We run and maintain driverless transport trolleys in stamping plants, where people now walk reels of strip between presses and packing.
We need a new driverless platform trolley for indoor aisles, 300 a year.

1. Carry 100 kg on a flat top no higher than 400 mm. The commonest load is a 30 kg stack of reels up to 730 mm across, lying flat and overhanging.
2. Pass through 450 mm gaps when empty. Turn right round in a 1.2 m aisle with those reels aboard. Stay under 1.3 m high.
3. Travel at 1 m/s on smooth, dry floors. With full load, climb 3 degree ramps and cross 5 mm sills. Keep driving over 10 mm dips.
4. Stop from full speed within 0.5 m on the level with full load, with a stop function to IEC 60204-1. Anyone standing beside it must be able to stop it at once. It must hold on the ramp without power.
5. Find its way without floor markings, and see obstacles ahead with overhanging goods aboard.
6. Work an 8 hour shift, moving half the time, and recharge itself within 8 hours. Our docks have two horizontal contacts centred 96 mm (negative) and 118 mm (positive) above the floor, giving 43 V and 5 A, and an infrared beacon at 142 mm.
7. Staff give it jobs standing up, over the plant's wireless network or at the trolley. People must notice it from every side.
8. One person must be able to push it away when it is switched off.
9. Our own workshops repair it. The battery and each driven wheel must come out with hand tools, leaving the rest of the running gear in place.
10. Weigh no more than 60 kg empty, so that two people can lift it over a step.

# The design

The reels set the plan. A 730 mm reel is wider than any body that passes a 450 mm gap, so it overhangs, and the turning circle belongs to the goods. I put the two driven wheels in the middle of the length, with a castor near each corner, and steer by wheel speed. With the reel's centre 138 mm from the turning point, the circle is 2 x (138 + 365) = 1,006 mm. Driven wheels at the rear, 200 mm further back, would need only two castors, but they would sweep about 1.4 m and fail the aisle.

The body is 360 x 540 mm. The deck is 348 mm up, with the battery low in the middle and the electronics on a tray above it.

**Keeping grip with and without goods**

I put the empty mass at 43 kg in the specification. That is an estimate, so I size drives and brakes for 49 kg, or 149 kg laden. Stopping at 1.8 m/s² from 1 m/s takes 1 / (2 x 1.8) = 0.28 m and 149 x 1.8 = 268 N at the tyres. On 140 mm wheels that is 268 x 0.07 / 2 = 9.4 N m each. A 3 degree ramp pulls with 77 N, and rolling drag at 2 % adds 29 N.

I choose 5.5 inch hub motors of 5 N m rated and 10 N m peak. Rated pull is 2 x 5 / 0.07 = 143 N against 106 N on the ramp. An inline gearmotor would offer more torque, but there is only 65 mm between the tyre's inner face and the battery. Each motor holds a 4 N m spring-applied brake. Together they hold 114 N against the ramp's 77 N.

Torque is no use without tyre load. Rigidly mounted wheels would hang in a dip between the castors, so each motor sits on a swing arm with a nearly level coil-over damper. The spring gives 17 N/mm x 12 mm = 204 N. Through levers of 85 and 135 mm, with the unit's own weight, that puts about 160 N on each tyre. The damper's 7 mm each way becomes 11 mm at the wheel, and a 10 mm dip still leaves about 90 N.

That spring alone fails the loaded stop: 268 N on 320 N of tyre load needs a friction coefficient of 0.84. Preloading it to 300 N a tyre fails empty, because 600 N would lift a 480 N robot off its castors. So the grip has to grow with the load. The front castors are sprung, at 28 N/mm and 7 mm of travel. Under goods the body settles onto a 104 N/mm rubber spring on each damper rod. I estimate 300 N a tyre with 100 kg aboard, which, with the castors' drag, brings the friction needed down to about 0.42 at that load.

The arm's pivot lies ahead of the axle, so forward pull presses the tyre down: 143 N adds 143 x 55 / 135 = 58 N over the pair. Braking relieves the tyre in the same way: 250 N takes 102 N off the pair, which raises the friction needed to 250 / 498 = 0.50. How far the nose's dive makes up for that has to be worked out before release.

The motor shaft is 16 mm with an 8 mm bore and a flat, clamped 38 mm inboard of the tyre's middle. If the laden robot stands on its driven wheels alone, each takes 731 N, which gives about 90 MPa at the clamp's edge. The arm is two 4 mm steel cheeks welded to a pivot tube, turning on a 10 mm C45 pin in flanged bronze bushes.

**A frame without press tools**

At 300 a year I keep to laser, press brake, saw, lathe and mill. The base pan and top frame are 3 mm S235 with folded flanges, joined by 25 x 25 x 2 tube posts and welded. Covers are 1.5 mm DC01 with 6 mm holes for M4 screws, so they can shift to suit a welded chassis.

The deck is 5 mm 5052. Taking a 250 mm strip across the 256 mm opening with 1,000 N in its middle, it sees 61 MPa and sags 1.9 mm. At 3 mm thick it would sag 9 mm. The rear end frame bolts through the top frame into a 10 mm steel bar, since 3 mm of sheet holds only three turns of M6 thread.

**Seeing under the goods**

A lidar on the end frame would look straight into the reels or, mounted above them, miss anything low. I put it under the deck's front edge, behind a 40 mm slot that leaves it 270 degrees. The two front posts stand inside its blind sector: their outer corners lie 62.5 mm out and 75.5 mm behind its axis, or 40 degrees, where 45 are allowed. One depth camera looks level and one is tipped 20 degrees down, for what lies below the scan. For backing there are an ultrasonic pair and two infrared receivers. The charging strips stand at the dock's heights.

**What people touch**

The end frame carries a 7 inch touchscreen at about 960 mm, leaning back 20 degrees, with a beacon on top. Its housing is moulded ABS, because the radio aerials sit inside its end walls and a steel box would shut them in. This is the one piece that gets a mould.

A release button under the housing frees the brakes from the battery while it is held, even with the robot switched off. With the pack out or flat, a hand-carried 12 V battery takes over through an inlet on the rear panel. Its two-pin plug is keyed, so that the 43 V charger doesn't fit.

There are two stop buttons, wired in series. One stands on top of the housing, 1,051 mm up, since people would have to stoop for one on the rear panel, at 169 mm. The other sits there in a sunk cup, so that goods and feet don't knock it.

**Supply and leads**

The battery is lithium iron phosphate, 38.4 V x 25 Ah = 960 Wh in 9 kg. Lead-acid would weigh about 27 kg. The electronics and released brakes draw about 50 W. Driving on the level takes 29 N x 1 m/s = 29 W at the tyres, or about 50 W from the battery. Half the time, that brings the average to about 75 W, so the 768 Wh above a 20 % reserve last about 10 hours.

Leads from the screen, beacon, buttons and aerials come down a 20 mm conduit in the centre bar. Motor leads hang in slack loops and rise through grommets.

**Building and repairing it**

Clinch nuts go into the bare pans before welding. Castors, driver, arms and motors follow, then sensors, the electronics tray, the battery, covers, end frame and deck. For a battery change, four screws free the rear panel and two, reached from behind with an angled key, free the strap, and the pack slides out backward once its leads and the panel's are unplugged. With the robot raised, a motor drops out once its clamp's four M6 screws are undone from below and its lead is unplugged from the driver, behind the front cover, and freed from its clip.

**Check against the brief**

1. Payload and deck: 348 mm, met. 100 kg is met only if it stands within about 50 mm of the deck's middle. For 100 kg further out, as where the reels stand, the castor and damper springs have to be worked out anew, and tipping in a full stop with them.
2. Size: met. Width is 366 mm over the screw heads and 423 mm with both rear castors swung outward, the loaded turning circle 1,006 mm and the height 1,150 mm.
3. Speed and ramp: met by calculation. The 5 mm sill is to be tested: I estimate 266 N needed against 286 N of peak pull. The 10 mm dip is met empty by calculation, and to be tested with goods.
4. Stopping: 0.28 m plus the relay's delay, met by calculation on dry floor if the friction reaches 0.50, to be tested. The stop is laid out as category 1 of IEC 60204-1: brakes and motors act at once, and the motor driver's supply is cut 0.7 to 1.5 s later; to be assessed. Holding on the ramp is met. For anyone standing there is the upper stop button, 1,051 mm above the floor. From the reels' widest point on the right it is √(414² + 371²) = 556 mm away, about an arm's length; from their front edge it is 736 mm, which takes a lean over them, so a further stop device within reach from there must be added to the loop. Reaching the upper button across the reels has to be tried, with short people too.
5. Navigation: to be tested. The lidar carries no safety rating, so protection of people needs its own assessment. A safety-rated scanner that trips the stop itself must replace it; being larger, and having to scan no more than 200 mm up to catch someone lying on the floor, it needs a lower place with a new slot and bracket, and the cameras there must move up to where the lidar is now.
6. Shift: met by calculation, to be tested. With the electronics taking about 1 A of the dock's 5, charging takes 25 / 4 = about 6 hours, met by calculation; finding the dock is to be tested.
7. Screen, wireless link and beacon: provided; range and visibility to be tested.
8. Pushing by hand: met. With the release button held, full load drags with 29 N on the level and 106 N up the ramp. With the pack out or flat, the brakes would slip only at 114 N, so a 12 V battery is plugged into the inlet. The two 8 W brakes draw 16 / 12 = 1.3 A from it while the release button is held.
9. Repair: met. Battery and motors come out by undoing screws and plugs, as told above, and the arms, dampers and castors stay on.
10. Mass: 43 kg specified and 49 kg allowed for, both under 60 kg, to be weighed.

Other weak spots remain. If the supply fails, the brakes alone need 149 / (2 x 114) = 0.65 m on the level, and from full speed about 2 m down the ramp. So ramps are marked on the map, and the computer keeps to 0.5 m/s down them, for 149 x 0.5² / (2 x (114 - 77)) = 0.5 m. On the level 0.65 m misses the 0.5 m asked, so the brakes must grow to at least 149 x 0.07 / 2 = 5.2 N m each. The field of the scanner called for under 5 must reach further than 0.65 m ahead of the goods. On damp tile the tyres skid. If friction there is 0.2, they hold about 110 N, and with the castors' drag of 18 N a stop from full speed takes 149 / (2 x 128) = 0.58 m. Floors that get damp are therefore marked too, for 0.5 m/s and 0.15 m, to be tested. Both limits rest on the computer, so they belong in the assessment under 5. The reels' weight lies about 150 mm forward, and in a full stop I expect the rear castors to lift about 2 mm, so this load belongs in the spring and tipping sums under 1.

Still missing from the model that follows:
- holding up its release: the changes under 1, 4 and 5, the stronger brakes, the tyre load in a full stop, and the scanner's field

design.py (build123d, millimetres) builds the pieces and their assembly, and ends with product, the parts list, where each made piece names the folder of its shop programs. Its other words: bodies: what moves as one, the first standing still; joins: how the copies of a body hold; joints: a tree, each at 0 in the pose drawn; stops: copies that meet at the end of a range; loops: pins that close a linkage; rolls: how it runs on the floor; springs: their two ends; cables: drawn only; order: each copy with the way it comes from, and how far; show: about six seconds of the product at work; along: threaded on before the wire is fixed; bends: pressed aside as the other moves; carries: the load of its use; yearly: how many are made in a year; spec: the ratings, loads, sizes and flows of such a product; drives: what moves each axis; tools: tool points with their payload. Part 1 of 4:

FILE: design.py
"""Driverless platform trolley: two sprung hub motors, four castors, an end frame with touchscreen and beacon.
x points to the right, y forward and z up, from the floor between the drive wheels."""

import math

from build123d import *


SIDES = (-1, 1)  # left, right
UP, DOWN, AHEAD, BACK = (0, 0, 1), (0, 0, -1), (0, 1, 0), (0, -1, 0)
STANDING, HANGING = (Align.CENTER, Align.CENTER, Align.MIN), (Align.CENTER, Align.CENTER, Align.MAX)
CLEAR = {3: 3.4, 4: 4.5, 5: 5.5, 6: 6.6}  # ISO 273, medium
CLINCH = {3: (4.2, 6.3, 1.5), 4: (5.4, 7.9, 2), 5: (6.4, 8.7, 2), 6: (8.7, 11, 4)}  # self-clinching nuts: hole, body, height
RIVET_HOLE, RIVET_HEAD_T, RIVET_L, RIVET_THREAD = 6, 0.5, 10, 4.5  # blind rivet nut M4 with a reduced head
NUT_M4_H = 3.2  # ISO 4032


def both(*points):
    """Each point on the left and on the right."""
    return [(side * x, *rest) for x, *rest in points for side in SIDES]


def corners(centre, across, along):
    return [(centre[0] + i * across / 2, centre[1] + j * along / 2) for j in SIDES for i in SIDES]


# Body
WIDTH = 360
LENGTH = 540
SKIRT_Z, DECK_Z, SEAM = 93, 348, 0.5
COVER_T, REAR_BEND_R = 1.5, 3
NOSE_R = 30  # front corners
REAR_Y, FRONT_Y = -LENGTH / 2, LENGTH / 2
INNER_X, INNER_Y = WIDTH / 2 - COVER_T, FRONT_Y - COVER_T
COVER_TOP = DECK_Z - SEAM
REAR_SEAM_Y, FRONT_SEAM_Y = -225, 0  # ends of the side covers
RETURN_PLAY = 0.8  # a side: the rear panel's corners clear the coated chassis, and the ends of its returns spring onto nylon washers
COVER_HOLE = 6  # under flanged heads: each row of screws floats 1 mm on the welded chassis
COVER_SCREW_Z = (121, 326)
LOW_SCREW_Z, HIGH_SCREW_Z = COVER_SCREW_Z
REAR_SCREW_Y, SIDE_SCREW_Y, NOSE_SCREW_Y, NOSE_SCREW_X = -236, -212, 205, 100
SEAM_SCREW_Y = {LOW_SCREW_Z: 70, HIGH_SCREW_Z: 13}  # each side of the front seam; the lower pair stands clear of the rising tyre
FLANGE_SCREW_Y = {z: (REAR_SCREW_Y, SIDE_SCREW_Y, -y, y, NOSE_SCREW_Y) for z, y in SEAM_SCREW_Y.items()}
SIDE_SCREWS = [(SIDE_SCREW_Y, z) for z in COVER_SCREW_Z] + [(-y, z) for z, y in SEAM_SCREW_Y.items()]
BROW_SCREW_Y = 60
VENT_AT, VENT_SLOT, VENT_PITCH, VENT_COUNT = ((-70, 285), (-70, 200)), (80, 4), 9, 5
SCAN_SLOT_Y, SCAN_SLOT_Z = 46, (272, 312)  # leaves the lidar 270 degrees
CAMERA_WINDOWS = ((202, 84, 22), (151, 88, 30))  # height, length, width
PANE, PANE_Z = (100, 88), 175  # closes both windows
DECK_T, DECK_SINK = 5, 11.2  # countersunk for ISO 10642 M5
DECK_SCREWS = both((155, -175), (155, 20), (140, 230))

# Rear panel, as x and height
TAB_W, TAB_Z = 120, 50
HATCH_Z, HATCH_W, HATCH_H = 286, 196, 92
HATCH_SCREWS = [(x, HATCH_Z + side * 39) for side in SIDES for x in (-91, 0, 91)]
HATCH_OPENING, HATCH_T = (181, 68), 2
GRIP_W, GRIP_H, GRIP_Z, GRIP_DEPTH = 174, 19, 255, 40
POCKET_H = 45  # finger room
STOP_AT, CUP_D, CUP_WALL, CUP_DEPTH, CUP_FLOOR_T = (-78, 169), 60, 2.5, 27, 2
STOP_D, STOP_HEAD, STOP_TRAVEL, STOP_RING = 16, 24, 4, (40, 21, 0.8)
GAUGE_Z, GAUGE_BEZEL = 183, (60, 40)
GAUGE_BODY = (56, 36, 22)
SOCKET_AT, SOCKET_D = (76, 173), 8
BUTTON_AT, BUTTON_D = (112, 173), 19
INLET_AT, INLET_D = (76, 205), 12  # 12 V for the brake release when the pack is out or flat
PANEL_PLAY = 0.2  # a side
EYE_Z, EYE_WINDOW = 142, (27, 16)
STRIP_Z, STRIP_L, STRIP_W, STRIP_T = (96, 118), 80, 11, 3
SONAR_X, SONAR_Z, SONAR_HOLE = 15, 70, 15
DRAIN_AT, DRAIN_SLOT = (120, 101), (20, 4)

# Dock contacts behind the panel
BLOCK_Z, BLOCK_W, BLOCK_H, BLOCK_T, BLOCK_R = 105, 96, 102, 12, 5
LAND_RIM, STUD_X, STUD_RELIEF = 1.2, 25, (6.5, 1.5)
BLOCK_STUDS = both((41, 66), (41, 144))
EYE_TUNNEL, EYE_TUNNEL_R, SONAR_BORE = (11, 13), 3.5, 16.5
SEPTUM, RECEIVER_X = 2, 3.5  # the wall between the tunnels shades one receiver once the dock lies 11 degrees off the axis
EYE_TUNNELS = both(((EYE_TUNNEL[0] + SEPTUM) / 2, EYE_Z))
DOCK_BOARD, DOCK_SCREW_X, DOCK_SPACER, SONAR_SCREW_X, PILOT_D = (50, 26), 21, 5, 30, 2.3
DOCK_PLUG = (0, -8)
BLOCK_BACK_Y = -INNER_Y + BLOCK_T
LUG_ANGLE, LUG_L, LUG_T = 35, 18, 0.8

# Castors: 75 mm swivel castor with a 64 mm top plate
CASTOR_D, CASTOR_W, CASTOR_HUB, CASTOR_T, TRAIL = 75, 30, 38, 2.5, 32
CASTOR_H, CASTOR_PLATE, CASTOR_HOLES, RACE_D, RACE_H = 102, 64, 46, 50, 12
CASTOR_X, REAR_CASTOR_Y = 142, -234
FRONT_CASTOR_X, FRONT_CASTOR_Y = 130, 229  # in the corners of the nose, ahead of the goods' centre
REAR_CASTORS, FRONT_CASTORS = both((CASTOR_X, REAR_CASTOR_Y)), both((FRONT_CASTOR_X, FRONT_CASTOR_Y))
CASTORS = REAR_CASTORS + FRONT_CASTORS
CASTOR_BOLTS = [p for castor in CASTORS for p in corners(castor, CASTOR_HOLES, CASTOR_HOLES)]

# The front castors are sprung: the wheel trails on a link that presses a die spring. As y from the swivel and height
SPRUNG_W, SPRUNG_HUB, CASTOR_PIN_D, CASTOR_BEND_R = 25, 32, 8, 4
LINK_PIVOT, LINK_AXLE, LINK_STOP, LINK_STOP_D, LINK_R = (13, 48), (-TRAIL, CASTOR_D / 2), (2, 70), 6, 10
LINK_TRAVEL = (-1, 6)  # at the wheel, from where it stands under the reels; empty, it rests on its lower stop
DIE_SPRING, DIE_SPRING_Z, SPIGOT_L = (20, 10, 22.4), 72, 4  # ISO 10243 blue, 25 free, 98 N/mm: 255 N as fitted, 28 N/mm at the wheel

# Welded chassis
PAN_T, PAN_H, PAN_REAR_Y, PAN_SIDE_Y, PAN_NOSE_W, PAN_INSET = 3, 28, -265, 239, 298, 9
BASE_Z, FLOOR_Z, TOP_Z = CASTOR_H, CASTOR_H + PAN_T, DECK_Z - DECK_T
POST, POST_WALL, TUBE_R, POST_VENT = 25, 2, 3, 8
POST_L = TOP_Z - PAN_T - FLOOR_Z
ARM_X, ARM_GAP, FORK_GAP, PLATE_T = 92, 24, 44, 4
ANCHOR_W, ANCHOR_T, ANCHOR_BAR_Y = 30, 10, -252
POSTS = both((CASTOR_X, ANCHOR_BAR_Y + (ANCHOR_W + POST) / 2), (CASTOR_X, -120))
SLOT_PLAY = 0.4
FRONT_POST_X, FRONT_POST_Y = 50, 140
FRONT_POSTS = both((FRONT_POST_X, FRONT_POST_Y))
POST_FACE_Y = FRONT_POST_Y + POST / 2
BULKHEAD_Y = POST_FACE_Y + RIVET_HEAD_T
BEAM_L, BEAM_Y, OUTRIGGER_L = 340, FRONT_POST_Y + POST, 84
RIB_H, NOSE_RIB_L = 25, INNER_Y - PAN_T - POST_FACE_Y  # from front post to nose flange
DECK_RIB_L, DECK_RIBS, BLIND_ANGLE = 155.8, both((119, 89), (119, 209)), 45  # from front post and nose flange to the side flange
WHEEL_WELL_X, WHEEL_WELL_L, WHEEL_WELL_H = 121, 154, 11
ARM_WELL_X, ARM_WELL_Y = 73, (-50, 68)
DOCK_NOTCH_Y = -231
PAN_WINDOW, DRIVER_WAY = (100, 210), 10  # under the battery tray; holes that let a straight driver down to the screws below
BAY, BAY_R = [(128, -205), (128, 64), (90, 102)], 20  # right half of the top frame's opening
GROMMETS, GROMMET_D = both((17, 135)), 25
MOTOR_CLIPS = [(x, 92) for x, _ in GROMMETS]

# Suspension, as y and height
TRACK, WHEEL_D, WHEEL_W = 296, 140, 45
AXLE_Z, AXLE_D, AXLE_FLAT, AXLE_BORE = WHEEL_D / 2, 16, 6, 8
# The arms trail, so that forward pull loads the tyre and braking doesn't jack the body up.
# Grip grows with the load: the coil spring alone puts 160 N on each tyre and follows a 10 mm dip; under goods the front castors give and
# the body settles on a stiff rubber spring in each damper, for 205 N a tyre with 50 kg and 300 N with 100 kg, at 0.5 degrees nose down.
# Braking at 1.8 m/s2 with 100 kg needs a friction of 0.42, and the 3 degree ramp 0.2. Sills, taken forward from rest, against 286 N of peak pull:
# 5 mm with 100 kg, 266 N at a friction of 0.4; 10 mm with 50 kg, 266 N at 0.6. The full load stands within 50 mm of the deck's middle.
PIVOT, HORN, ANCHOR = (135, 55), (-15, 140), (120, 140)
HUB_R, HORN_R, ARM_DEPTH, ARM_SLOPE = 18, 11, 44, 17
PIVOT_D, EYE_PIN_D, PIN_PLAY, PIN_HEAD, PIN_TAIL, PIN_CENTRE, END_PLAY = 10, 8, 0.05, 3, 3.5, 1.8, 0.6
HORN_PIN_TAIL = 2.3  # short, for its tip swings past the stringer
E_CLIP = {10: (8, 16, 1), 8: (6, 12, 0.7)}  # DIN 6799 by shaft: groove, outside, thickness
BUSH_D, BUSH_L, BUSH_FLANGE, BUSH_T, BUSH_PRESS = 16, 10, 22, 3, 0.04  # ISO 2795, s7 in H7
BOSS_D, BOSS_L, BOSS_HOLE = 25, 37.4, 25.2
PAD_L, PAD_W, PAD_T = 36, 40, 10
CLAMP_T, CLAMP_GAP = 25, 1
CLAMP_BOLTS = corners((0, 0), 13, 28)
STRINGER_REAR_Y, STRINGER_H, LUG_R = -215, 40, 16
DAMPER_L, STROKE, EYE_D, EYE_W, BARREL_D, SEAT_D, ROD_D = ANCHOR[0] - HORN[0], 7, 16, 12, 22, 34, 8
COLLAR_AT, COLLAR_H, BARREL_END, PISTON_L = 32, 6, 94, 8
BUMPER_D, BUMPER_L = 20, 19.5  # rubber spring, 70 Shore A, 104 N/mm: just free when empty, squeezed 0.5 under the reels
SPRING_D, SPRING_WIRE, SPRING_COILS, SPRING_FREE, SPRING_L = 32, 4, 7, 87, 75  # 17 N/mm, 204 N as fitted
SPRING_AT = COLLAR_AT + COLLAR_H
SPACER_D, SPACER_BORE = 14, 8.2
LONG_SPACER, SHORT_SPACER = ((gap - EYE_W - END_PLAY) / 2 for gap in (FORK_GAP, ARM_GAP))

# Wheel housings
HOUSING_T, HOUSING_Y, HOUSING_Z, HOUSING_FOOT, HOUSING_LAP, HOUSING_PLAY = 2, (-79, 154), 171, 22, 5, 1
HOUSING_TOP, BEAM_TOP = HOUSING_Z + HOUSING_T, FLOOR_Z + POST
HOUSING_SCREW_X = (84, 120)
HOUSING_REAR = both(*[(x, HOUSING_Y[0] - 13, FLOOR_Z) for x in HOUSING_SCREW_X])
HOUSING_FRONT = both(*[(x, BEAM_Y, BEAM_TOP + RIVET_HEAD_T) for x in HOUSING_SCREW_X])

# Hub motor, 5.5 inch, on two 6003 bearings, with a spring-applied brake under its cover
RIM_D, ROTOR_D, AIR_GAP_D, STACK, TEETH, MAGNETS = 116, 104, 92, 22, 24, 20
AIR_GAP, POLE_T, POLE_GAP = 0.5, 2.5, 2.5  # the poles are sintered NdFeB N38H, in a steel ring
YOKE_D, YOKE_BORE, TOOTH_W, SHOE_T = 57, 50, 5, 2
SLOT_R = (YOKE_D / 2, AIR_GAP_D / 2 - SHOE_T)
SLOT_LINER, COIL_GAP, END_TURNS = 0.5, 0.8, 3
BEARING_D, BEARING_BORE, BEARING_W, BEARING_AT = 35, 17, 10, (-33, 9)
SHAFT_END, STATOR_BORE, MOTOR_BACK = -76, 20, -36
BRAKE_D, BRAKE_BORE, BRAKE_CORE, BRAKE_AT, BRAKE_L, BRAKE_ROOM = 83, 44, 52, -32, 17, 88
BRAKE_COIL, MAGNET_L, BRAKE_PLATE, BRAKE_DISC, BRAKE_GAP = (78, 60, 7), 10, 2, 2.8, 0.1  # drawn released

# Battery: it slides out backward once the rear panel and the strap are off
BATTERY, BATTERY_Y = (120, 290, 145), -30
CRADLE_SIDE, CRADLE_WALL_W, CRADLE_PLAY = 20, 80, 0.5
CRADLE_SCREWS = corners((0, 0), 84, 250)
CRADLE_END = BATTERY[1] / 2 + CRADLE_PLAY + COVER_T
MAT_T, STRAP_W, STRAP_PAD_T, STRAP_SQUEEZE = 4, 50, 8, 2.6
STRAP_FOOT, STRAP_TONGUE, STRAP_SLOT, SLOT_WEB = 22, 5, (52, 4), 6
STRAP_SCREWS = both((13, BATTERY_Y - CRADLE_END - 12))
BATTERY_Z = FLOOR_Z + COVER_T + MAT_T
STRAP_H = BATTERY_Z + BATTERY[2] + STRAP_PAD_T - STRAP_SQUEEZE - FLOOR_Z

# Electronics
TRAY_Z, TRAY_T, TRAY_Y, TRAY = 270, 2, -72, (246, 256)
TRAY_TOP = TRAY_Z + TRAY_T
PILLARS, SHORT_PILLARS, PILLAR_D, PILLAR_THREAD = both((104, -186)), both((104, 44)), 12, 12
PILLAR_L, SHORT_PILLAR_L = TRAY_Z - FLOOR_Z, TRAY_Z - HOUSING_TOP
BOARD_T, BOARD_HOLE, BOARD_EDGE, BOARD_R, STANDOFF_L = 1.6, 3.2, 5, 2, 8
BOARD_Z = TRAY_Z + STANDOFF_L
POWER_AT, POWER_BOARD = (52, -135), (130, 86)
LOGIC_AT, LOGIC_BOARD = (-68, -135), (90, 70)
POWER_PLUGS = {"battery": (46, 36), "contactor": (31, 36), "precharge": (38, 26.5), "driver": (13, 36), "lidar": (-24, 36), "computer": (-40, 36), "link": (-59, -6),
               "release": (-50, -36), "stop": (-24, -36), "gauge": (-9, -36), "dock": (8, -34), "socket": (24, -34), "switch": (43, -36), "top stop": (-37, -18), "inlet": (24, -18)}
LOGIC_PLUGS = {"link": (38, -6), "serial": (14, 29), "can": (-22, 29), "battery": (-39, -8), "eye": (-26, -29), "sonar": (-10, -29), "beacon": (10, -29), "start": (24, -29)}
BOARD_SCREWS = [p for at, (w, h) in ((POWER_AT, POWER_BOARD), (LOGIC_AT, LOGIC_BOARD)) for p in corners(at, w - 2 * BOARD_EDGE, h - 2 * BOARD_EDGE)]
EAR_T = 3
COMPUTER_AT, COMPUTER, COMPUTER_HOLES = (-20, -18), (150, 110, 42), (161, 70)
COMPUTER_PORTS = {"supply": (32, -1, 30), "display": (-8, -1, 30), "serial": (-34, -1, 30), "audio": (-58, -1, 30), "left aerial": (6, -1, 30), "right aerial": (18, -1, 30),
                  "lidar": (50, 1, 14), "level camera": (30, 1, 14), "dipped camera": (0, 1, 14)}  # x, rear or front, height
USB_C, SMA, WIDE_PLUG = (12, 6.5), 9, (14, 9)  # plug bodies: each passes the holes on its lead's way
FUSES_AT, FUSES, CONTACTOR_AT, CONTACTOR, EAR_X = (95, -62), (34, 44, 25), (95, 5), (34, 40, 42), 22
TAP_FUSE_AT, TAP_FUSE, TAP_EAR_X = (60, 46), (22, 14, 22), 16  # guards the precharge wire where it leaves the contactor
UNIT_SCREWS = corners(COMPUTER_AT, *COMPUTER_HOLES) + [(x + side * ear, y) for (x, y), ear in ((FUSES_AT, EAR_X), (CONTACTOR_AT, EAR_X), (TAP_FUSE_AT, TAP_EAR_X)) for side in SIDES]
DRIVER_AT, DRIVER, DRIVER_HOLES = (0, 221), (130, 80, 30), (141, 44)
DRIVER_PLUGS = {"left": (-17, -30), "right": (17, -30), "supply": (54, -30), "can": (-54, -30), "resistor": (54, -10), "stop": (32, -10)}
RESISTOR_AT = (98, -139)
RESISTOR_L, RESISTOR_PITCH, RESISTOR_TAG_Z = 72.5, (21.4, 39.7), 8  # HS50 case: length over the solder tags, hole centres, height of the tags
RESISTOR_HOLES = [(side * RESISTOR_PITCH[0] / 2, side * RESISTOR_PITCH[1] / 2) for side in SIDES]
RESISTOR_EYE_Y = RESISTOR_L / 2 - 2.25
SPEAKER_AT, SPEAKER_W, SPEAKER_HOLES = (-100, -145), 52, 42
PLUG_H, LOOM_Z, LOW_LOOM_Z, RISER_Y = 8, 320, 182, -214
CLIP_Y, CLIP_Z, CLIP_HOLE = -191, 304, 4.8
CLIP_X = [at[0] + x for at, plugs in ((POWER_AT, POWER_PLUGS), (LOGIC_AT, LOGIC_PLUGS)) for x, y in plugs.values() if y < -20] + [COMPUTER_AT[0] + COMPUTER_PORTS["display"][0]]

# Sensors at the front
LIDAR_Y, LIDAR_Z, LIDAR, LIDAR_HEAD = 228, 222, (62, 62, 46.5), (54, 36)
GASKET_T = 3
LIDAR_SCREWS = both((22, -22), (22, 0))
SHELF_Z, SHELF_WALL, SHELF_BACK_W, SHELF_WING = SCAN_SLOT_Z[0] - COVER_T, 67, 134, 145
SHELF_SCREW_Z, BRACKET_SCREW_Z = (284, 304), (236, 253)
BRACKET_T, BRACKET_W, BRACKET_BACK = 2, 124, 40
APRON_Y, APRON_KNEE_Z, APRON_TILT, APRON_LEG = 241, 184, 20, 36
CAMERA, CAMERA_SCREW_X, CAMERA_DROP, LEAD_HOLE = (90, 25, 25), 30, 20, 16
APRON_NOTCH = (8, 16)  # lets a straight driver up to the lidar's front screws
LIDAR_LEAD_Z, LIDAR_LEAD_HOLE = 244, 22

# End frame
FRAME_TOP, FRAME_DEPTH, FRAME_WALL = 904, 30, 1.5
UPRIGHT_W, CENTRE_W, RAIL_H = 40, 30, 35
FOOT_W, FOOT_H, CAP_T = 40, 20, 1.5
FOOT_BOLT_X = (-130, -28, 28, 130)
SLEEVE_D, SLEEVE_HOLE = 10, 10.2  # keep the bolts from crushing the foot
FRAME_Y, FOOT_Y = REAR_Y + FRAME_DEPTH / 2, REAR_Y + FOOT_W / 2
RAIL_Z, RAIL_L, FOOT_L = FRAME_TOP - RAIL_H, WIDTH - 2 * RAIL_H, WIDTH - 2 * CAP_T
BAR_L = RAIL_Z - DECK_Z - FOOT_H
DUCT_Y, DUCT_D = -253.5, 20.5  # cable way up the centre bar
CONDUIT_D, CONDUIT_WALL, CONDUIT_Z, CONDUIT_L = 20, 1.2, 328, 585  # IEC 61386; it lines every steel edge on the way
CONDUIT_OUTSIDE = CONDUIT_D - 0.15  # the middle of its tolerance
KEY_HOLE = 11  # lets the screen's screws into the rail

# Screen housing, from the middle of the rail's top
HEAD_W, HEAD_H, HEAD_R, HEAD_EDGE_R, HEAD_CHIN_Y, HEAD_TILT = 206, 120, 10, 3, -60, 20
HEAD_BACK_Y, HEAD_WALL, FACE_WALL, DRAFT, CORE_DRAFT = 55, 2.2, 3.5, 1, 0.6
GLASS, GLASS_R, GLASS_T, GLASS_UP, PICTURE = (188, 106), 7, 1.1, 60, (158, 89)
LCD, TAPE_T = (165, 97, 6), 0.5
FLOOR_RIB, FLOOR_SEAT, ROOF_RIB, ROOF_SEAT, RIB_T = 4, 22, 3.5, 26, 1.2
HEAD_BOLT_X, HEAD_SPACER_D = 50, 22
SPINE_T, SPINE_W, SPINE_SIDE, SPINE_ARM, HAND_HOLE = 3, 152, 22, (96, 50), (100, 62)
BACK_SCREWS, BACK_T = both((60, 25), (60, 95)), 2
BEACON_Y, BEACON_D, BEACON_BASE, LENS_D, LENS_H = 21, 66, 42, 54, 84
BEACON_STUD, BEACON_HOLE = 20, 20.5
START_AT = (66, 21)
TOP_STOP_AT = (-66, 21)  # the stop button for people who stand
RELEASE_AT = (-80, -28)  # brake release, under the chin: the thumb of the hand on the rail holds it, and goods can't reach it
AERIAL, AERIAL_AT = (20, 70, 3), (9, 55)  # upright inside each plastic end wall, about 20 mm from any metal; y and height
HEAD_AT = Pos(0, FRAME_Y, FRAME_TOP)
FACE = Plane(Pos(0, HEAD_CHIN_Y, 0) * Rot(90 - HEAD_TILT, 0, 0) * Pos(0, GLASS_UP, 0))

# Goods on the deck
REEL_D, REEL_H, REEL_AT = 730, 74, (-17, 137)
CARD_D, CARD_H, CARD_Y, CARD_X = 600, 40, 160, (4, 4, 0, -5, 8, 22)
CARD_SLOT, CARD_SLOT_R, CARD_SLOT_ANGLE = (70, 22), 120, 118


# ---------------------------------------------------------------- shared sections

def bent(points, t, r):
    """Section of a bent sheet: the points follow one face, the metal lies to their left, r is the inside radius."""
    face = [Vector(p) for p in points]
    ways = [(b - a).normalized() for a, b in zip(face, face[1:])]
    lefts = [Vector(-w.Y, w.X) for w in ways]
    other = [p + (a + b) * (t / (1 + a.dot(b))) for p, a, b in zip(face, lefts[:1] + lefts, lefts + lefts[-1:])]
    with BuildSketch(mode=Mode.PRIVATE) as section:
        Polygon(*face, *other[::-1], align=None)
        for p, q, a, b in zip(face[1:], other[1:], ways, ways[1:]):
            inside, outside = (q, p) if a.cross(b).Z > 0 else (p, q)
            fillet(section.vertices().sort_by_distance(inside)[0], r)
            fillet(section.vertices().sort_by_distance(outside)[0], r + t)
    return section.sketch


def box_section(w, h, wall):
    with BuildSketch(mode=Mode.PRIVATE) as section:
        RectangleRounded(w, h, TUBE_R)
        RectangleRounded(w - 2 * wall, h - 2 * wall, TUBE_R - wall, mode=Mode.SUBTRACT)
    return section.sketch


def plan(inset, rear_y):
    """The body seen from above, so far inside its skin."""
    with BuildSketch(mode=Mode.PRIVATE) as outline:
        with Locations((0, rear_y)):
            Rectangle(WIDTH - 2 * inset, FRONT_Y - inset - rear_y, align=(Align.CENTER, Align.MIN))
        fillet(outline.vertices().group_by(Axis.Y)[-1], NOSE_R - inset)
    return outline.sketch


def facing(point, way):
    """A place whose z points that way; its y is upright where it can be."""
    across = Vector(UP).cross(Vector(way))
    return Plane(point, across if across.length > 1e-6 else (1, 0, 0), way).location


def on_panel(x, z, inward=0):
    return facing((x, REAR_Y + inward, z), BACK)


# ---------------------------------------------------------------- chassis

def flanged_pan(screw_ys, screw_height):
    """Base and top frame: a plate with three flanges, which take clinch nuts for the covers."""
    inside = WIDTH / 2 - 2 * PAN_INSET
    with BuildPart(mode=Mode.PRIVATE) as pan:
        extrude(plan(PAN_INSET, -INNER_Y), PAN_T)  # its rear edge backs the panel
        sides = bent([(-INNER_X, PAN_H), (-INNER_X, 0), (INNER_X, 0), (INNER_X, PAN_H)], PAN_T, PAN_T)
        extrude(Plane.XZ.offset(-PAN_SIDE_Y) * sides, PAN_SIDE_Y - PAN_REAR_Y, dir=BACK)
        extrude(Plane.YZ * bent([(inside, 0), (INNER_Y, 0), (INNER_Y, PAN_H)], PAN_T, PAN_T), PAN_NOSE_W / 2, both=True)
        with Locations(*[facing((side * INNER_X, y, screw_height), (side, 0, 0)) for side in SIDES for y in screw_ys],
                       *[facing((side * NOSE_SCREW_X, INNER_Y, screw_height), AHEAD) for side in SIDES]):
            Hole(CLINCH[4][0] / 2, PAN_T)
    return pan.part


def make_base_pan():
    with BuildPart() as pan:
        add(flanged_pan(FLANGE_SCREW_Y[LOW_SCREW_Z], LOW_SCREW_Z - BASE_Z))
        with BuildSketch() as wells:  # wheel and swing arm
            with Locations((WHEEL_WELL_X, 0)):
                Rectangle(WIDTH / 4, WHEEL_WELL_L, align=(Align.MIN, Align.CENTER))
            with Locations((ARM_WELL_X, ARM_WELL_Y[0])):
                Rectangle(WHEEL_WELL_X - ARM_WELL_X, ARM_WELL_Y[1] - ARM_WELL_Y[0], align=Align.MIN)
            fillet(wells.vertices(), PAN_T / 2)
            with Locations((ARM_X, PIVOT[0])), GridLocations(FORK_GAP + PLATE_T, 0, 2, 1):  # slots that locate the hangers
                Rectangle(PLATE_T + SLOT_PLAY, 2 * LUG_R + SLOT_PLAY)
            mirror(about=Plane.YZ)
            with Locations((0, REAR_Y)):
                RectangleRounded(TAB_W, 2 * (DOCK_NOTCH_Y - REAR_Y), PAN_T)
            with Locations((0, BATTERY_Y)):
                RectangleRounded(*PAN_WINDOW, BAY_R)
        extrude(amount=WHEEL_WELL_H, mode=Mode.SUBTRACT)
        with Locations(*CASTOR_BOLTS):
            Hole(CLINCH[6][0] / 2)
        with Locations(*PILLARS):
            Hole(CLEAR[5] / 2)
        with Locations(*GROMMETS):
            Hole(GROMMET_D / 2)
        with Locations(*MOTOR_CLIPS):
            Hole(CLIP_HOLE / 2)
        with Locations(*[(x, BATTERY_Y + y) for x, y in CRADLE_SCREWS], *STRAP_SCREWS):
            Hole(CLINCH[5][0] / 2)
        with Locations(*corners(DRIVER_AT, *DRIVER_HOLES), *[(x, y) for x, y, _ in HOUSING_REAR]):
            Hole(CLINCH[4][0] / 2)
        with Locations(RESISTOR_AT), Locations(*RESISTOR_HOLES):
            Hole(3 / 2)
        with Locations(SPEAKER_AT):
            with GridLocations(SPEAKER_HOLES, SPEAKER_HOLES, 2, 2):
                Hole(3 / 2)
            with GridLocations(12, 12, 3, 3):  # sound holes
                Hole(7 / 2)
    return pan.part


def make_top_frame():
    """Drawn flanges up, as it is bent; it is fitted the other way up."""
    with BuildPart() as frame:
        add(flanged_pan(FLANGE_SCREW_Y[HIGH_SCREW_Z], TOP_Z - HIGH_SCREW_Z))
        with BuildSketch() as bay:
            Polygon(*BAY, *[(-x, y) for x, y in BAY[::-1]], align=None)
            fillet(bay.vertices(), BAY_R)
            with Locations(*both((WIDTH / 2 - PAN_INSET, FRONT_Y - PAN_INSET))):  # the deck bears on the flanged edges, not on the free corners
                RegularPolygon(NOSE_R - PAN_INSET, 4)
        extrude(amount=PAN_T, mode=Mode.SUBTRACT)
        with Locations(*POSTS, *FRONT_POSTS):
            Hole(POST_VENT / 2)
        with Locations(*corners(DRIVER_AT, *DRIVER_HOLES), *[(x, y) for x, y, _ in HOUSING_FRONT]):
            Hole(DRIVER_WAY / 2)
        with Locations(*DECK_SCREWS):
            Hole(CLINCH[5][0] / 2)
        with Locations(facing((0, BROW_SCREW_Y, TOP_Z - COVER_SCREW_Z[1]), (1, 0, 0))):
            Hole(CLINCH[4][0] / 2)
        with Locations(*[(x, FOOT_Y) for x in FOOT_BOLT_X]):
            Hole(CLEAR[6] / 2)
        with Locations((0, DUCT_Y)):
            Hole(DUCT_D / 2)
    return frame.part


def make_post():
    with BuildPart() as post:
        extrude(box_section(POST, POST, POST_WALL), POST_L)
    return post.part


def make_front_post():
    with BuildPart() as post:
        extrude(box_section(POST, POST, POST_WALL), POST_L)
        with Locations(*[facing((0, POST / 2, z - FLOOR_Z), AHEAD) for z in SHELF_SCREW_Z + BRACKET_SCREW_Z]):
            Hole(RIVET_HOLE / 2, POST_WALL)
    return post.part


def make_cross_beam():
    with BuildPart() as beam:
        extrude(Plane.YZ * box_section(POST, POST, POST_WALL), BEAM_L / 2, both=True)
        with Locations(*[(x, 0, POST / 2) for x, _, _ in HOUSING_FRONT]):
            Hole(RIVET_HOLE / 2, POST_WALL)
    return beam.part


def make_outrigger():
    """Carries a front castor's load back to the cross beam."""
    with BuildPart() as outrigger:
        extrude(box_section(POST, POST, POST_WALL), OUTRIGGER_L)
    return outrigger.part


def make_anchor_bar():
    with BuildPart() as bar:
        Box(BEAM_L, ANCHOR_W, ANCHOR_T)
        with Locations(*[(x, FOOT_Y - ANCHOR_BAR_Y) for x in FOOT_BOLT_X]):
            Hole(6 / 2)
        with Locations((0, DUCT_Y - ANCHOR_BAR_Y)):
            Hole(DUCT_D / 2)
    return bar.part


def hanging_rib(length):
    with BuildPart() as rib:
        with BuildSketch() as outline:
            Rectangle(length, RIB_H, align=(Align.CENTER, Align.MAX))
            chamfer(outline.vertices().group_by(Axis.Y)[-1], PLATE_T)  # clears the bend and the post's bead
        extrude(amount=PLATE_T / 2, both=True)
    return rib.part


def make_deck_rib():
    return hanging_rib(DECK_RIB_L)


def make_nose_rib():
    return hanging_rib(NOSE_RIB_L)


def suspension_plate(rear_y):
    """A plate on edge behind the cross beam, with an eye for the damper, and a hanger for the pivot that passes through the base."""
    pivot, eye = (PIVOT[0], PIVOT[1] - FLOOR_Z), (ANCHOR[0], ANCHOR[1] - FLOOR_Z)
    with BuildPart() as plate:
        with BuildSketch():
            with Locations((rear_y, 0)):
                Rectangle(BEAM_Y - POST / 2 - rear_y, STRINGER_H, align=Align.MIN)
            with Locations(pivot):
                Rectangle(2 * LUG_R, -pivot[1], align=(Align.CENTER, Align.MIN))
            with Locations(pivot, eye):
                Circle(LUG_R)
        extrude(amount=PLATE_T / 2, both=True)
        with Locations(pivot):
            Hole(PIVOT_D / 2)
        with Locations(eye):
            Hole(EYE_PIN_D / 2)
    return plate.part


def make_stringer():
    return suspension_plate(STRINGER_REAR_Y)


def make_pivot_lug():
    return suspension_plate(ANCHOR[0] - 2 * LUG_R)


def make_right_wheel_housing():
    """With the stringer, the cross beam and the covers it shuts the wheel and its arm off from the electrics."""
    (rear, front), ledge, t = HOUSING_Y, BEAM_TOP + RIVET_HEAD_T, HOUSING_T
    inner, outer = ARM_X - FORK_GAP / 2 + HOUSING_PLAY, INNER_X - HOUSING_PLAY
    skirt = ARM_X - FORK_GAP / 2 - PLATE_T - HOUSING_PLAY / 2
    with BuildPart() as housing:
        hood = bent([(rear - HOUSING_FOOT, FLOOR_Z), (rear, FLOOR_Z), (rear, HOUSING_Z), (front, HOUSING_Z), (front, ledge), (front + HOUSING_FOOT, ledge)], t, t)
        extrude(Plane.YZ.offset(inner) * hood, outer - inner, dir=(1, 0, 0))
        lap = bent([(skirt, FLOOR_Z + STRINGER_H - HOUSING_LAP), (skirt, HOUSING_Z), (ARM_X, HOUSING_Z)], t, t)
        extrude(Plane.XZ.offset(-rear - 2 * t) * lap, front - rear - 4 * t, dir=AHEAD)
        with BuildSketch(Plane.XZ), Locations((INNER_X - 2 * PAN_T - HOUSING_PLAY, BASE_Z)):  # clears the pan's flange
            Rectangle(4 * PAN_T, PAN_H + HOUSING_PLAY, align=Align.MIN)
        extrude(amount=HOUSING_FOOT - rear, mode=Mode.SUBTRACT)
        with Locations(facing((skirt, *ANCHOR), (1, 0, 0))):  # clears the anchor pin's clip
            Hole(E_CLIP[EYE_PIN_D][1] / 2 + t, t)
        with Locations(*[at for at in HOUSING_REAR + HOUSING_FRONT if at[0] > 0]):
            Hole(COVER_HOLE / 2, t)
        with Locations((*SHORT_PILLARS[1], HOUSING_Z)):
            Hole(CLEAR[6] / 2, t)  # the pillar floats until the tray is on
    return housing.part


def make_left_wheel_housing():
    right = make_right_wheel_housing()
    with BuildPart() as housing:
        mirror(right, about=Plane.YZ)
    return housing.part


def make_deck():
    """It lifts off without disturbing the end frame."""
    with BuildPart() as deck:
        extrude(plan(COVER_T + SEAM, REAR_Y + FOOT_W + 2 * SEAM), DECK_T)
        fillet(deck.edges().filter_by(Axis.Z).group_by(Axis.Y)[0], REAR_BEND_R)
        with Locations((0, 0, DECK_T)), Locations(*DECK_SCREWS):
            CounterSinkHole(CLEAR[5] / 2, DECK_SINK / 2, counter_sink_angle=90)
    return deck.part


def make_foot_plate():
    """Raises the end frame to the level of the deck."""
    with BuildPart() as plate:
        with BuildSketch(), Locations((0, REAR_Y + FOOT_W)):
            RectangleRounded(2 * (INNER_X - SEAM), FOOT_W - COVER_T - SEAM, REAR_BEND_R, align=(Align.CENTER, Align.MAX))
        extrude(amount=DECK_T)
        with Locations(*[(x, FOOT_Y) for x in FOOT_BOLT_X]):
            Hole(CLEAR[6] / 2)
        with Locations((0, DUCT_Y)):
            Hole(DUCT_D / 2)
    return plate.part


# ---------------------------------------------------------------- suspension

def make_arm_cheek():
    """Drawn about the axle."""
    pivot, horn, foot = (PIVOT[0], PIVOT[1] - AXLE_Z), (HORN[0], HORN[1] - AXLE_Z), AXLE_FLAT + PAD_T
    hub, tip = Vector(0, HUB_R).rotate(Axis.Z, -ARM_SLOPE), HORN_R
    with BuildPart() as cheek:
        with BuildSketch() as outline:
            Polygon(Vector(pivot) + hub, (horn[0] + tip, ARM_DEPTH), (horn[0] + tip, horn[1]), (horn[0] - tip, horn[1]),
                    (-PAD_W / 2, foot), (PAD_W / 2, foot), (PAD_W / 2, AXLE_FLAT), Vector(pivot) - hub, align=None)
            fillet(outline.vertices().sort_by_distance((horn[0] + tip, ARM_DEPTH))[0], tip)
            with Locations(pivot):
                Circle(HUB_R)
            with Locations(horn):
                Circle(tip)
        extrude(amount=PLATE_T / 2, both=True)
        with Locations(pivot):
            Hole(BOSS_HOLE / 2)
        with Locations(horn):
            Hole(EYE_PIN_D / 2)
    return cheek.part


def make_pivot_boss():
    with BuildPart() as boss:
        Cylinder(BOSS_D / 2, BOSS_L)
        Hole(BUSH_D / 2)  # H7
        chamfer(boss.edges().filter_by(GeomType.CIRCLE).sort_by(SortBy.RADIUS)[:2], 0.5)
    return boss.part


def make_axle_pad():
    with BuildPart() as pad:
        Box(PAD_L, PAD_W, PAD_T)
        with Locations(*CLAMP_BOLTS):
            Hole(6 / 2)
    return pad.part


def make_axle_clamp():
    """Its top is z = 0; it presses the shaft's flat against the pad."""
    axle = CLAMP_GAP - AXLE_FLAT
    with BuildPart() as clamp:
        Box(PAD_L, PAD_W, CLAMP_T, align=HANGING)
        with BuildSketch(Plane.YZ):
            SlotCenterPoint((0, 0), (0, axle), AXLE_D)
        extrude(amount=PAD_L, both=True, mode=Mode.SUBTRACT)
        with Locations(*CLAMP_BOLTS):
            Hole(CLEAR[6] / 2)
    return clamp.part


def pin_grip(gap):
    return gap + 2 * PLATE_T + END_PLAY


def headed_pin(d, gap, tail=PIN_TAIL):
    """The head stands on z = 0; the groove takes a DIN 6799 clip."""
    groove, _, clip = E_CLIP[d]
    with BuildPart() as pin:
        Cylinder(d / 2 + 2, PIN_HEAD, align=STANDING)
        Cylinder((d - PIN_PLAY) / 2, pin_grip(gap) + tail, align=HANGING)
        chamfer(pin.edges().sort_by(Axis.Z)[0], 0.6)
        with BuildSketch(Plane.XY.offset(-pin_grip(gap))):
            Circle(d)
            Circle(groove / 2, mode=Mode.SUBTRACT)
        extrude(amount=-clip - 0.1, mode=Mode.SUBTRACT)
        with Locations((0, 0, -pin_grip(gap) - tail)):  # centre
            Cone(PIN_CENTRE * math.tan(math.radians(30)), 0, PIN_CENTRE, align=STANDING, mode=Mode.SUBTRACT)
    return pin.part


def make_pivot_pin():
    return headed_pin(PIVOT_D, FORK_GAP)


def make_anchor_pin():
    return headed_pin(EYE_PIN_D, FORK_GAP)


def make_horn_pin():
    return headed_pin(EYE_PIN_D, ARM_GAP, HORN_PIN_TAIL)


def sleeve(d, bore, length):
    with BuildPart(mode=Mode.PRIVATE) as ring:
        Cylinder(d / 2, length, align=STANDING)
        Hole(bore / 2)
    return ring.part


def make_long_spacer():
    return sleeve(SPACER_D, SPACER_BORE, LONG_SPACER)


def make_short_spacer():
    return sleeve(SPACER_D, SPACER_BORE, SHORT_SPACER)


def make_spring():
    return sleeve(SPRING_D, SPRING_D - 2 * SPRING_WIRE, SPRING_L)


def arm_angle(damper_length):
    """How far the arm has risen when the damper has that length."""
    a, b = math.dist(PIVOT, HORN), math.dist(PIVOT, ANCHOR)
    between = lambda c: math.degrees(math.acos((a * a + b * b - c * c) / (2 * a * b)))
    return between(DAMPER_L) - between(damper_length)


def damper_angle(arm):
    reach = Vector(PIVOT) + (Vector(HORN) - Vector(PIVOT)).rotate(Axis.Z, -arm) - Vector(ANCHOR)
    return math.degrees(math.atan2(reach.Y, -reach.X))


# ---------------------------------------------------------------- covers

def make_rear_panel():
    """Its outer face is y = 0; heights count from the floor."""
    side, half = REAR_SEAM_Y - REAR_Y, WIDTH / 2 + RETURN_PLAY
    with BuildPart() as panel:
        section = bent([(-half, side), (-half, 0), (half, 0), (half, side)], COVER_T, REAR_BEND_R)
        extrude(Plane.XY.offset(SKIRT_Z) * section, COVER_TOP - SKIRT_Z, dir=UP)
        with BuildSketch(Plane.XZ):
            with Locations((0, SKIRT_Z)):
                RectangleRounded(TAB_W, 2 * (SKIRT_Z - TAB_Z), 2)
        extrude(amount=-COVER_T)
        with BuildSketch(Plane.XZ):
            with Locations((0, HATCH_Z)):
                RectangleRounded(*HATCH_OPENING, 8)
            with Locations(*HATCH_SCREWS):
                Circle(CLINCH[3][0] / 2)
            with Locations(STOP_AT):
                Circle(CUP_D / 2 - CUP_WALL)
            with Locations((0, GAUGE_Z)):
                Rectangle(GAUGE_BODY[0] + 2 * PANEL_PLAY, GAUGE_BODY[1] + 2 * PANEL_PLAY)
            with Locations(SOCKET_AT):
                Circle(SOCKET_D / 2 + PANEL_PLAY)
            with Locations(BUTTON_AT):
                Circle(BUTTON_D / 2 + PANEL_PLAY)
            with Locations(INLET_AT):
                Circle(INLET_D / 2 + PANEL_PLAY)
            with Locations((0, EYE_Z)):
                RectangleRounded(EYE_WINDOW[0] + 2 * PANEL_PLAY, EYE_WINDOW[1] + 2 * PANEL_PLAY, 1)
            with Locations(*[(0, z) for z in STRIP_Z]):
                SlotCenterToCenter(STRIP_L - STRIP_W, STRIP_W + 2 * (LAND_RIM + PANEL_PLAY))
            with Locations(*both((SONAR_X, SONAR_Z))):
                Circle(SONAR_HOLE / 2)
            with Locations(DRAIN_AT):
                SlotOverall(*DRAIN_SLOT)
        extrude(amount=-COVER_T, mode=Mode.SUBTRACT)
        with Locations(*[facing((0, REAR_SCREW_Y - REAR_Y, z), (1, 0, 0)) for z in COVER_SCREW_Z]):
            Hole(COVER_HOLE / 2)
    return panel.part


def make_stop_cup():
    return sleeve(CUP_D, CUP_D - 2 * CUP_WALL, CUP_DEPTH - COVER_T)


def make_stop_cup_floor():
    return sleeve(CUP_D, STOP_D + 2 * PANEL_PLAY, CUP_FLOOR_T)


def make_hatch():
    with BuildPart() as hatch:
        with BuildSketch():
            RectangleRounded(HATCH_W, HATCH_H, 3)
            with Locations((0, -HATCH_Z)):
                with Locations((0, GRIP_Z + GRIP_H / 2)):
                    RectangleRounded(GRIP_W, GRIP_H, 1.5, mode=Mode.SUBTRACT)
                with Locations(*HATCH_SCREWS):
                    Circle(CLEAR[3] / 2, mode=Mode.SUBTRACT)
        extrude(amount=HATCH_T)
    return hatch.part


def make_grip_pocket():
    """An open box behind the hatch's slot, by which the robot is pulled about."""
    with BuildPart() as pocket:
        for plane, inside, along in ((Plane.XZ, GRIP_W, POCKET_H), (Plane.YZ, POCKET_H, GRIP_W)):
            half = inside / 2 + COVER_T
            extrude(plane * bent([(-half, GRIP_DEPTH), (-half, 0), (half, 0), (half, GRIP_DEPTH)], COVER_T, COVER_T), along / 2 - COVER_T - 1, both=True)
    return pocket.part


def make_side_cover():
    """Drawn as y and height."""
    with BuildPart() as cover:
        with BuildSketch():
            with Locations((REAR_SEAM_Y + SEAM, SKIRT_Z)):
                RectangleRounded(FRONT_SEAM_Y - REAR_SEAM_Y - 2 * SEAM, COVER_TOP - SKIRT_Z, 1, align=Align.MIN)
            with Locations(*VENT_AT), GridLocations(0, VENT_PITCH, 1, VENT_COUNT):
                SlotOverall(*VENT_SLOT, mode=Mode.SUBTRACT)
            with Locations(*SIDE_SCREWS):
                Circle(COVER_HOLE / 2, mode=Mode.SUBTRACT)
        extrude(amount=COVER_T / 2, both=True)
    return cover.part


def nose_section(rear_y):
    return bent([(WIDTH / 2, rear_y), (WIDTH / 2, FRONT_Y), (-WIDTH / 2, FRONT_Y), (-WIDTH / 2, rear_y)], COVER_T, NOSE_R - COVER_T)


def make_front_cover():
    with BuildPart() as cover:
        extrude(Plane.XY.offset(SKIRT_Z) * nose_section(FRONT_SEAM_Y), COVER_TOP - SKIRT_Z, dir=UP)
        with BuildSketch(Plane.YZ):
            with Locations((SCAN_SLOT_Y, SCAN_SLOT_Z[0])):
                RectangleRounded(LENGTH / 2, DECK_Z, 12, align=Align.MIN)
            with Locations(*[(y, z) for z in COVER_SCREW_Z for y in (SEAM_SCREW_Y[z], NOSE_SCREW_Y)]):
                Circle(COVER_HOLE / 2)
        extrude(amount=WIDTH, both=True, mode=Mode.SUBTRACT)
        with BuildSketch(Plane.XZ.offset(-FRONT_Y)):
            for z, length, width in CAMERA_WINDOWS:
                with Locations((0, z)):
                    SlotOverall(length, width)
            with Locations(*both(*[(NOSE_SCREW_X, z) for z in COVER_SCREW_Z])):
                Circle(COVER_HOLE / 2)
        extrude(amount=COVER_T, mode=Mode.SUBTRACT)
    return cover.part


def make_front_brow():
    """The band between the lidar's slot and the deck."""
    with BuildPart() as brow:
        extrude(Plane.XY.offset(SCAN_SLOT_Z[1]) * nose_section(SCAN_SLOT_Y + SEAM), COVER_TOP - SCAN_SLOT_Z[1], dir=UP)
        with Locations(*BROW_SCREWS):
            Hole(COVER_HOLE / 2, COVER_T)
    return brow.part


def make_camera_pane():
    with BuildPart() as pane:
        with BuildSketch():
            RectangleRounded(*PANE, 5)
        extrude(amount=COVER_T)
    return pane.part


# ---------------------------------------------------------------- dock contacts

def make_contact_block():
    """The face that lies on the panel is z = 0; two lands fill the panel's slots and carry the strips."""
    with BuildPart() as block:
        with BuildSketch():
            RectangleRounded(BLOCK_W, BLOCK_H, BLOCK_R)
            with Locations((0, -BLOCK_Z)), Locations(*EYE_TUNNELS):
                RectangleRounded(*EYE_TUNNEL, EYE_TUNNEL_R, mode=Mode.SUBTRACT)
        extrude(amount=-BLOCK_T)
        with BuildSketch():
            with Locations(*[(0, z - BLOCK_Z) for z in STRIP_Z]):
                SlotCenterToCenter(STRIP_L - STRIP_W, STRIP_W + 2 * LAND_RIM)
        extrude(amount=COVER_T)
        with Locations((0, -BLOCK_Z)):
            with Locations(*BLOCK_STUDS, *both(*[(STUD_X, z) for z in STRIP_Z])):
                Hole(CLEAR[4] / 2)
            with Locations(*BLOCK_STUDS):
                Hole(STUD_RELIEF[0] / 2, STUD_RELIEF[1])
            with Locations(*both((SONAR_X, SONAR_Z))):
                Hole(SONAR_BORE / 2)
            with Locations(*both((SONAR_SCREW_X, SONAR_Z), (DOCK_SCREW_X, EYE_Z))):
                Hole(PILOT_D / 2)
    return block.part


def make_charging_strip():
    with BuildPart() as strip:
        with BuildSketch():
            SlotOverall(STRIP_L, STRIP_W)
        extrude(amount=STRIP_T)
        with Locations(*both((STUD_X, 0))):
            Hole(4 / 2)  # for flush-head clinch studs M4
    return strip.part


def make_infrared_window():
    with BuildPart() as window:
        with BuildSketch():
            RectangleRounded(*EYE_WINDOW, 1)
        extrude(amount=COVER_T)
    return window.part

# ---------------------------------------------------------------- trays and brackets

def make_battery_tray():
    """A channel that is open at the rear; the strap's tongue goes through the slot in its front wall."""
    side, end, catch = BATTERY[0] / 2 + CRADLE_PLAY + COVER_T, CRADLE_END, STRAP_H + COVER_T
    with BuildPart() as tray:
        extrude(Plane.YZ * bent([(0, 0), (end, 0), (end, catch + SLOT_WEB)], COVER_T, COVER_T), CRADLE_WALL_W / 2, both=True)
        extrude(Plane.XZ * bent([(-side, CRADLE_SIDE), (-side, 0), (side, 0), (side, CRADLE_SIDE)], COVER_T, COVER_T), end - 5, both=True)
        with BuildSketch(Plane.XZ.offset(-end)), Locations((0, catch)):
            Rectangle(*STRAP_SLOT, align=(Align.CENTER, Align.MAX))
        extrude(amount=COVER_T, mode=Mode.SUBTRACT)
        with Locations(*CRADLE_SCREWS):
            Hole(CLEAR[5] / 2)
        with Locations((0, -BATTERY_Y)), Locations(*MOTOR_CLIPS):
            Hole(CLIP_HOLE / 2 + 2)  # clears the barb
    return tray.part


def make_battery_mat():
    with BuildPart() as mat:
        with BuildSketch():
            RectangleRounded(BATTERY[0] - 10, BATTERY[1] - 8, 5)
        extrude(amount=MAT_T)
        with Locations(*CRADLE_SCREWS, *[(x, y - BATTERY_Y) for x, y in MOTOR_CLIPS]):
            Hole(12 / 2)  # clears the screw heads and barbs
    return mat.part


def make_battery_strap():
    leg = CRADLE_END - COVER_T
    with BuildPart() as strap:
        section = bent([(-CRADLE_END - STRAP_FOOT, 0), (-leg, 0), (-leg, STRAP_H), (CRADLE_END + STRAP_TONGUE, STRAP_H)], COVER_T, COVER_T)
        extrude(Plane.YZ * section, STRAP_W / 2, both=True)
        chamfer(strap.edges().filter_by(Axis.Z).group_by(Axis.Y)[-1], 3)
        with Locations((0, -BATTERY_Y)), Locations(*STRAP_SCREWS):
            Hole(CLEAR[5] / 2)
    return strap.part


def make_strap_pad():
    with BuildPart() as pad:
        with BuildSketch():
            RectangleRounded(STRAP_W - 10, BATTERY[1] - 10, 5)
        extrude(amount=STRAP_PAD_T)
    return pad.part


def tapped_rod(length):
    with BuildPart() as pillar:
        Cylinder(PILLAR_D / 2, length, align=STANDING)
        with Locations(facing((0, 0, 0), DOWN), facing((0, 0, length), UP)):
            Hole(5 / 2, PILLAR_THREAD)
            Hole(4.2 / 2, PILLAR_THREAD + 3)
    return pillar.part


def make_pillar():
    return tapped_rod(PILLAR_L)


def make_short_pillar():
    return tapped_rod(SHORT_PILLAR_L)


def make_electronics_tray():
    with BuildPart() as tray:
        with BuildSketch():
            with Locations((0, TRAY_Y)):
                RectangleRounded(*TRAY, 8)
        extrude(amount=TRAY_T)
        with Locations(*PILLARS, *SHORT_PILLARS):
            Hole(CLEAR[5] / 2)
        with Locations(*STRAP_SCREWS):
            Hole(DRIVER_WAY / 2)
        with Locations(*BOARD_SCREWS):
            Hole(CLINCH[3][0] / 2)
        with Locations(*[(x, CLIP_Y) for x in CLIP_X]):
            Hole(CLIP_HOLE / 2)
        with Locations(*UNIT_SCREWS):
            Hole(CLINCH[4][0] / 2)
    return tray.part


WING = SHELF_WING * math.sin(math.radians(BLIND_ANGLE))
BLIND_SECTOR = [(-SHELF_BACK_W / 2 - WING, -WING), (-SHELF_BACK_W / 2, 0), (SHELF_BACK_W / 2, 0), (SHELF_BACK_W / 2 + WING, -WING)]  # from the front posts' faces


def make_sensor_shelf():
    """The floor of the lidar's slot."""
    with BuildPart() as shelf:
        with BuildSketch():
            add(Pos(0, -BULKHEAD_Y) * plan(COVER_T + SEAM, BULKHEAD_Y - WING))
            Polygon(*BLIND_SECTOR[::-1], align=None, mode=Mode.SUBTRACT)
            with Locations((0, LIDAR_Y - BULKHEAD_Y)):
                Circle(LIDAR_HEAD[0] / 2 + 1, mode=Mode.SUBTRACT)
        extrude(amount=COVER_T)
    return shelf.part


def make_bulkhead():
    """Closes the lidar's slot along its blind sector."""
    with BuildPart() as wall:
        extrude(bent(BLIND_SECTOR, COVER_T, COVER_T), SHELF_WALL, dir=UP)
        with Locations(*[facing((x, 0, z - SCAN_SLOT_Z[0]), AHEAD) for x, _ in FRONT_POSTS for z in SHELF_SCREW_Z]):
            Hole(CLEAR[4] / 2, COVER_T)
        with BuildSketch(Plane.XZ), Locations(*both((FRONT_POST_X, SHELF_WALL))):  # notches for the nose ribs and their beads
            RectangleRounded(4 * PLATE_T, 2 * (RIB_H + PLATE_T), PLATE_T)
        extrude(amount=COVER_T, both=True, mode=Mode.SUBTRACT)
    return wall.part


BRACKET_AT = Pos(0, BULKHEAD_Y, LIDAR_Z)
APRON_KNEE = Pos(0, APRON_Y - BULKHEAD_Y, APRON_KNEE_Z - LIDAR_Z) * Rot(-APRON_TILT, 0, 0)
CAMERAS = [facing((0, APRON_Y - BULKHEAD_Y, -CAMERA_DROP), AHEAD), APRON_KNEE * facing((0, 0, -CAMERA_DROP), AHEAD)]  # on the bracket


def make_lidar_gasket():
    with BuildPart() as gasket:
        with BuildSketch():
            RectangleRounded(LIDAR[0], LIDAR[1], 6)
            Circle(LIDAR_HEAD[0] / 2 + 0.5, mode=Mode.SUBTRACT)
        extrude(amount=GASKET_T)
    return gasket.part


def make_sensor_bracket():
    """A level seat for the lidar at z = 0, and an apron for one level and one dipped camera."""
    knee, toe = APRON_KNEE.position, (APRON_KNEE * Pos(0, 0, -APRON_LEG)).position
    with BuildPart() as bracket:
        section = bent([(toe.Y, toe.Z), (knee.Y, knee.Z), (knee.Y, 0), (BRACKET_T, 0), (BRACKET_T, BRACKET_BACK)], BRACKET_T, BRACKET_T)
        extrude(Plane.YZ * section, BRACKET_W / 2, both=True)
        with Locations(*[facing((x, 0, z - LIDAR_Z), AHEAD) for x, _ in FRONT_POSTS for z in BRACKET_SCREW_Z]):
            Hole(CLEAR[4] / 2, BRACKET_T)
        with Locations(facing((0, 0, LIDAR_LEAD_Z - LIDAR_Z), AHEAD)):
            Hole(LIDAR_LEAD_HOLE / 2, BRACKET_T)
        with Locations(*CAMERAS):
            Hole(LEAD_HOLE / 2, 2 * BRACKET_T)
        with BuildSketch(Plane(APRON_KNEE * facing((0, 0, -APRON_LEG), AHEAD))), Locations(*LIDAR_SCREWS[2:]):
            SlotOverall(2 * APRON_NOTCH[1], APRON_NOTCH[0], rotation=90)
        extrude(amount=2 * BRACKET_T, both=True, mode=Mode.SUBTRACT)
        with Locations((0, LIDAR_Y - BULKHEAD_Y)), Locations(*LIDAR_SCREWS):
            Hole(CLEAR[3] / 2, BRACKET_T)
        with Locations(*CAMERAS), Locations(*both((CAMERA_SCREW_X, 0))):
            Hole(CLEAR[3] / 2, 2 * BRACKET_T)
    return bracket.part


def bare_board(size, holes):
    with BuildPart() as board:
        with BuildSketch():
            RectangleRounded(*size, BOARD_R)
        extrude(amount=BOARD_T)
        with Locations(*holes):
            Hole(BOARD_HOLE / 2)
    return board.part


def board_holes(size):
    return corners((0, 0), size[0] - 2 * BOARD_EDGE, size[1] - 2 * BOARD_EDGE)


def make_power_board():
    return bare_board(POWER_BOARD, board_holes(POWER_BOARD))


def make_interface_board():
    return bare_board(LOGIC_BOARD, board_holes(LOGIC_BOARD))


def make_dock_board():
    return bare_board(DOCK_BOARD, both((DOCK_SCREW_X, 0)))


# ---------------------------------------------------------------- end frame

def make_frame_foot():
    with BuildPart() as foot:
        extrude(Plane.YZ * box_section(FOOT_W, FOOT_H, POST_WALL), FOOT_L / 2, both=True)
        with Locations(*[(x, 0, FOOT_H / 2) for x in FOOT_BOLT_X]):
            Hole(CLEAR[6] / 2)
            Hole(SLEEVE_HOLE / 2, POST_WALL)
        with Locations((0, DUCT_Y - FOOT_Y)):
            Hole(DUCT_D / 2)
    return foot.part


def make_foot_cap():
    with BuildPart() as cap:
        with BuildSketch():
            RectangleRounded(FOOT_W, FOOT_H, TUBE_R)
        extrude(amount=CAP_T)
    return cap.part


def make_foot_sleeve():
    return sleeve(SLEEVE_D, SLEEVE_D - 2 * FRAME_WALL, FOOT_H - POST_WALL)


def make_upright():
    with BuildPart() as upright:
        extrude(box_section(UPRIGHT_W, FRAME_DEPTH, FRAME_WALL), BAR_L)
    return upright.part


def make_centre_bar():
    with BuildPart() as bar:
        extrude(box_section(CENTRE_W, FRAME_DEPTH, FRAME_WALL), BAR_L)
    return bar.part


def make_top_rail():
    with BuildPart() as rail:
        extrude(Plane.YZ * box_section(FRAME_DEPTH, RAIL_H, FRAME_WALL), RAIL_L / 2, both=True)
        with Locations(*both((HEAD_BOLT_X, 0, -RAIL_H / 2))):
            Hole(CLEAR[5] / 2)
            Hole(KEY_HOLE / 2, FRAME_WALL)
        with Locations((0, DUCT_Y - FRAME_Y)):
            Hole(CONDUIT_D / 2)
    return rail.part


def make_conduit():
    return sleeve(CONDUIT_OUTSIDE, CONDUIT_OUTSIDE - 2 * CONDUIT_WALL, CONDUIT_L)


def make_corner_cheek():
    with BuildPart() as cheek:
        with BuildSketch():
            Circle(RAIL_H)
            Rectangle(RAIL_H, RAIL_H, align=Align.MIN, mode=Mode.INTERSECT)
        extrude(amount=FRAME_WALL / 2, both=True)
    return cheek.part


def make_corner_band():
    with BuildPart() as band:
        with BuildSketch():
            Circle(RAIL_H)
            Circle(RAIL_H - FRAME_WALL, mode=Mode.SUBTRACT)
            Rectangle(RAIL_H, RAIL_H, align=Align.MIN, mode=Mode.INTERSECT)
        extrude(amount=FRAME_DEPTH / 2 - FRAME_WALL, both=True)
    return band.part


# ---------------------------------------------------------------- screen housing

def taper(length, degrees):
    return 2 * length * math.tan(math.radians(degrees))


def head_wedge(wall, face_wall, roof_draft):
    """The housing's body, so far inside its skin. The mould opens along y; slides form the top and the bottom."""
    depth = HEAD_BACK_Y - HEAD_CHIN_Y + 1
    with BuildPart(mode=Mode.PRIVATE) as wedge:
        for run in (0, depth):
            with BuildSketch(Plane.XZ.offset(run - HEAD_BACK_Y)), Locations((0, HEAD_H / 2)):
                RectangleRounded(HEAD_W - 2 * wall - taper(run, DRAFT), HEAD_H - 2 * wall - taper(run, roof_draft), HEAD_R - wall)
        loft(ruled=True)
        split(bisect_by=FACE.offset(-face_wall), keep=Keep.BOTTOM)
    return wedge.part
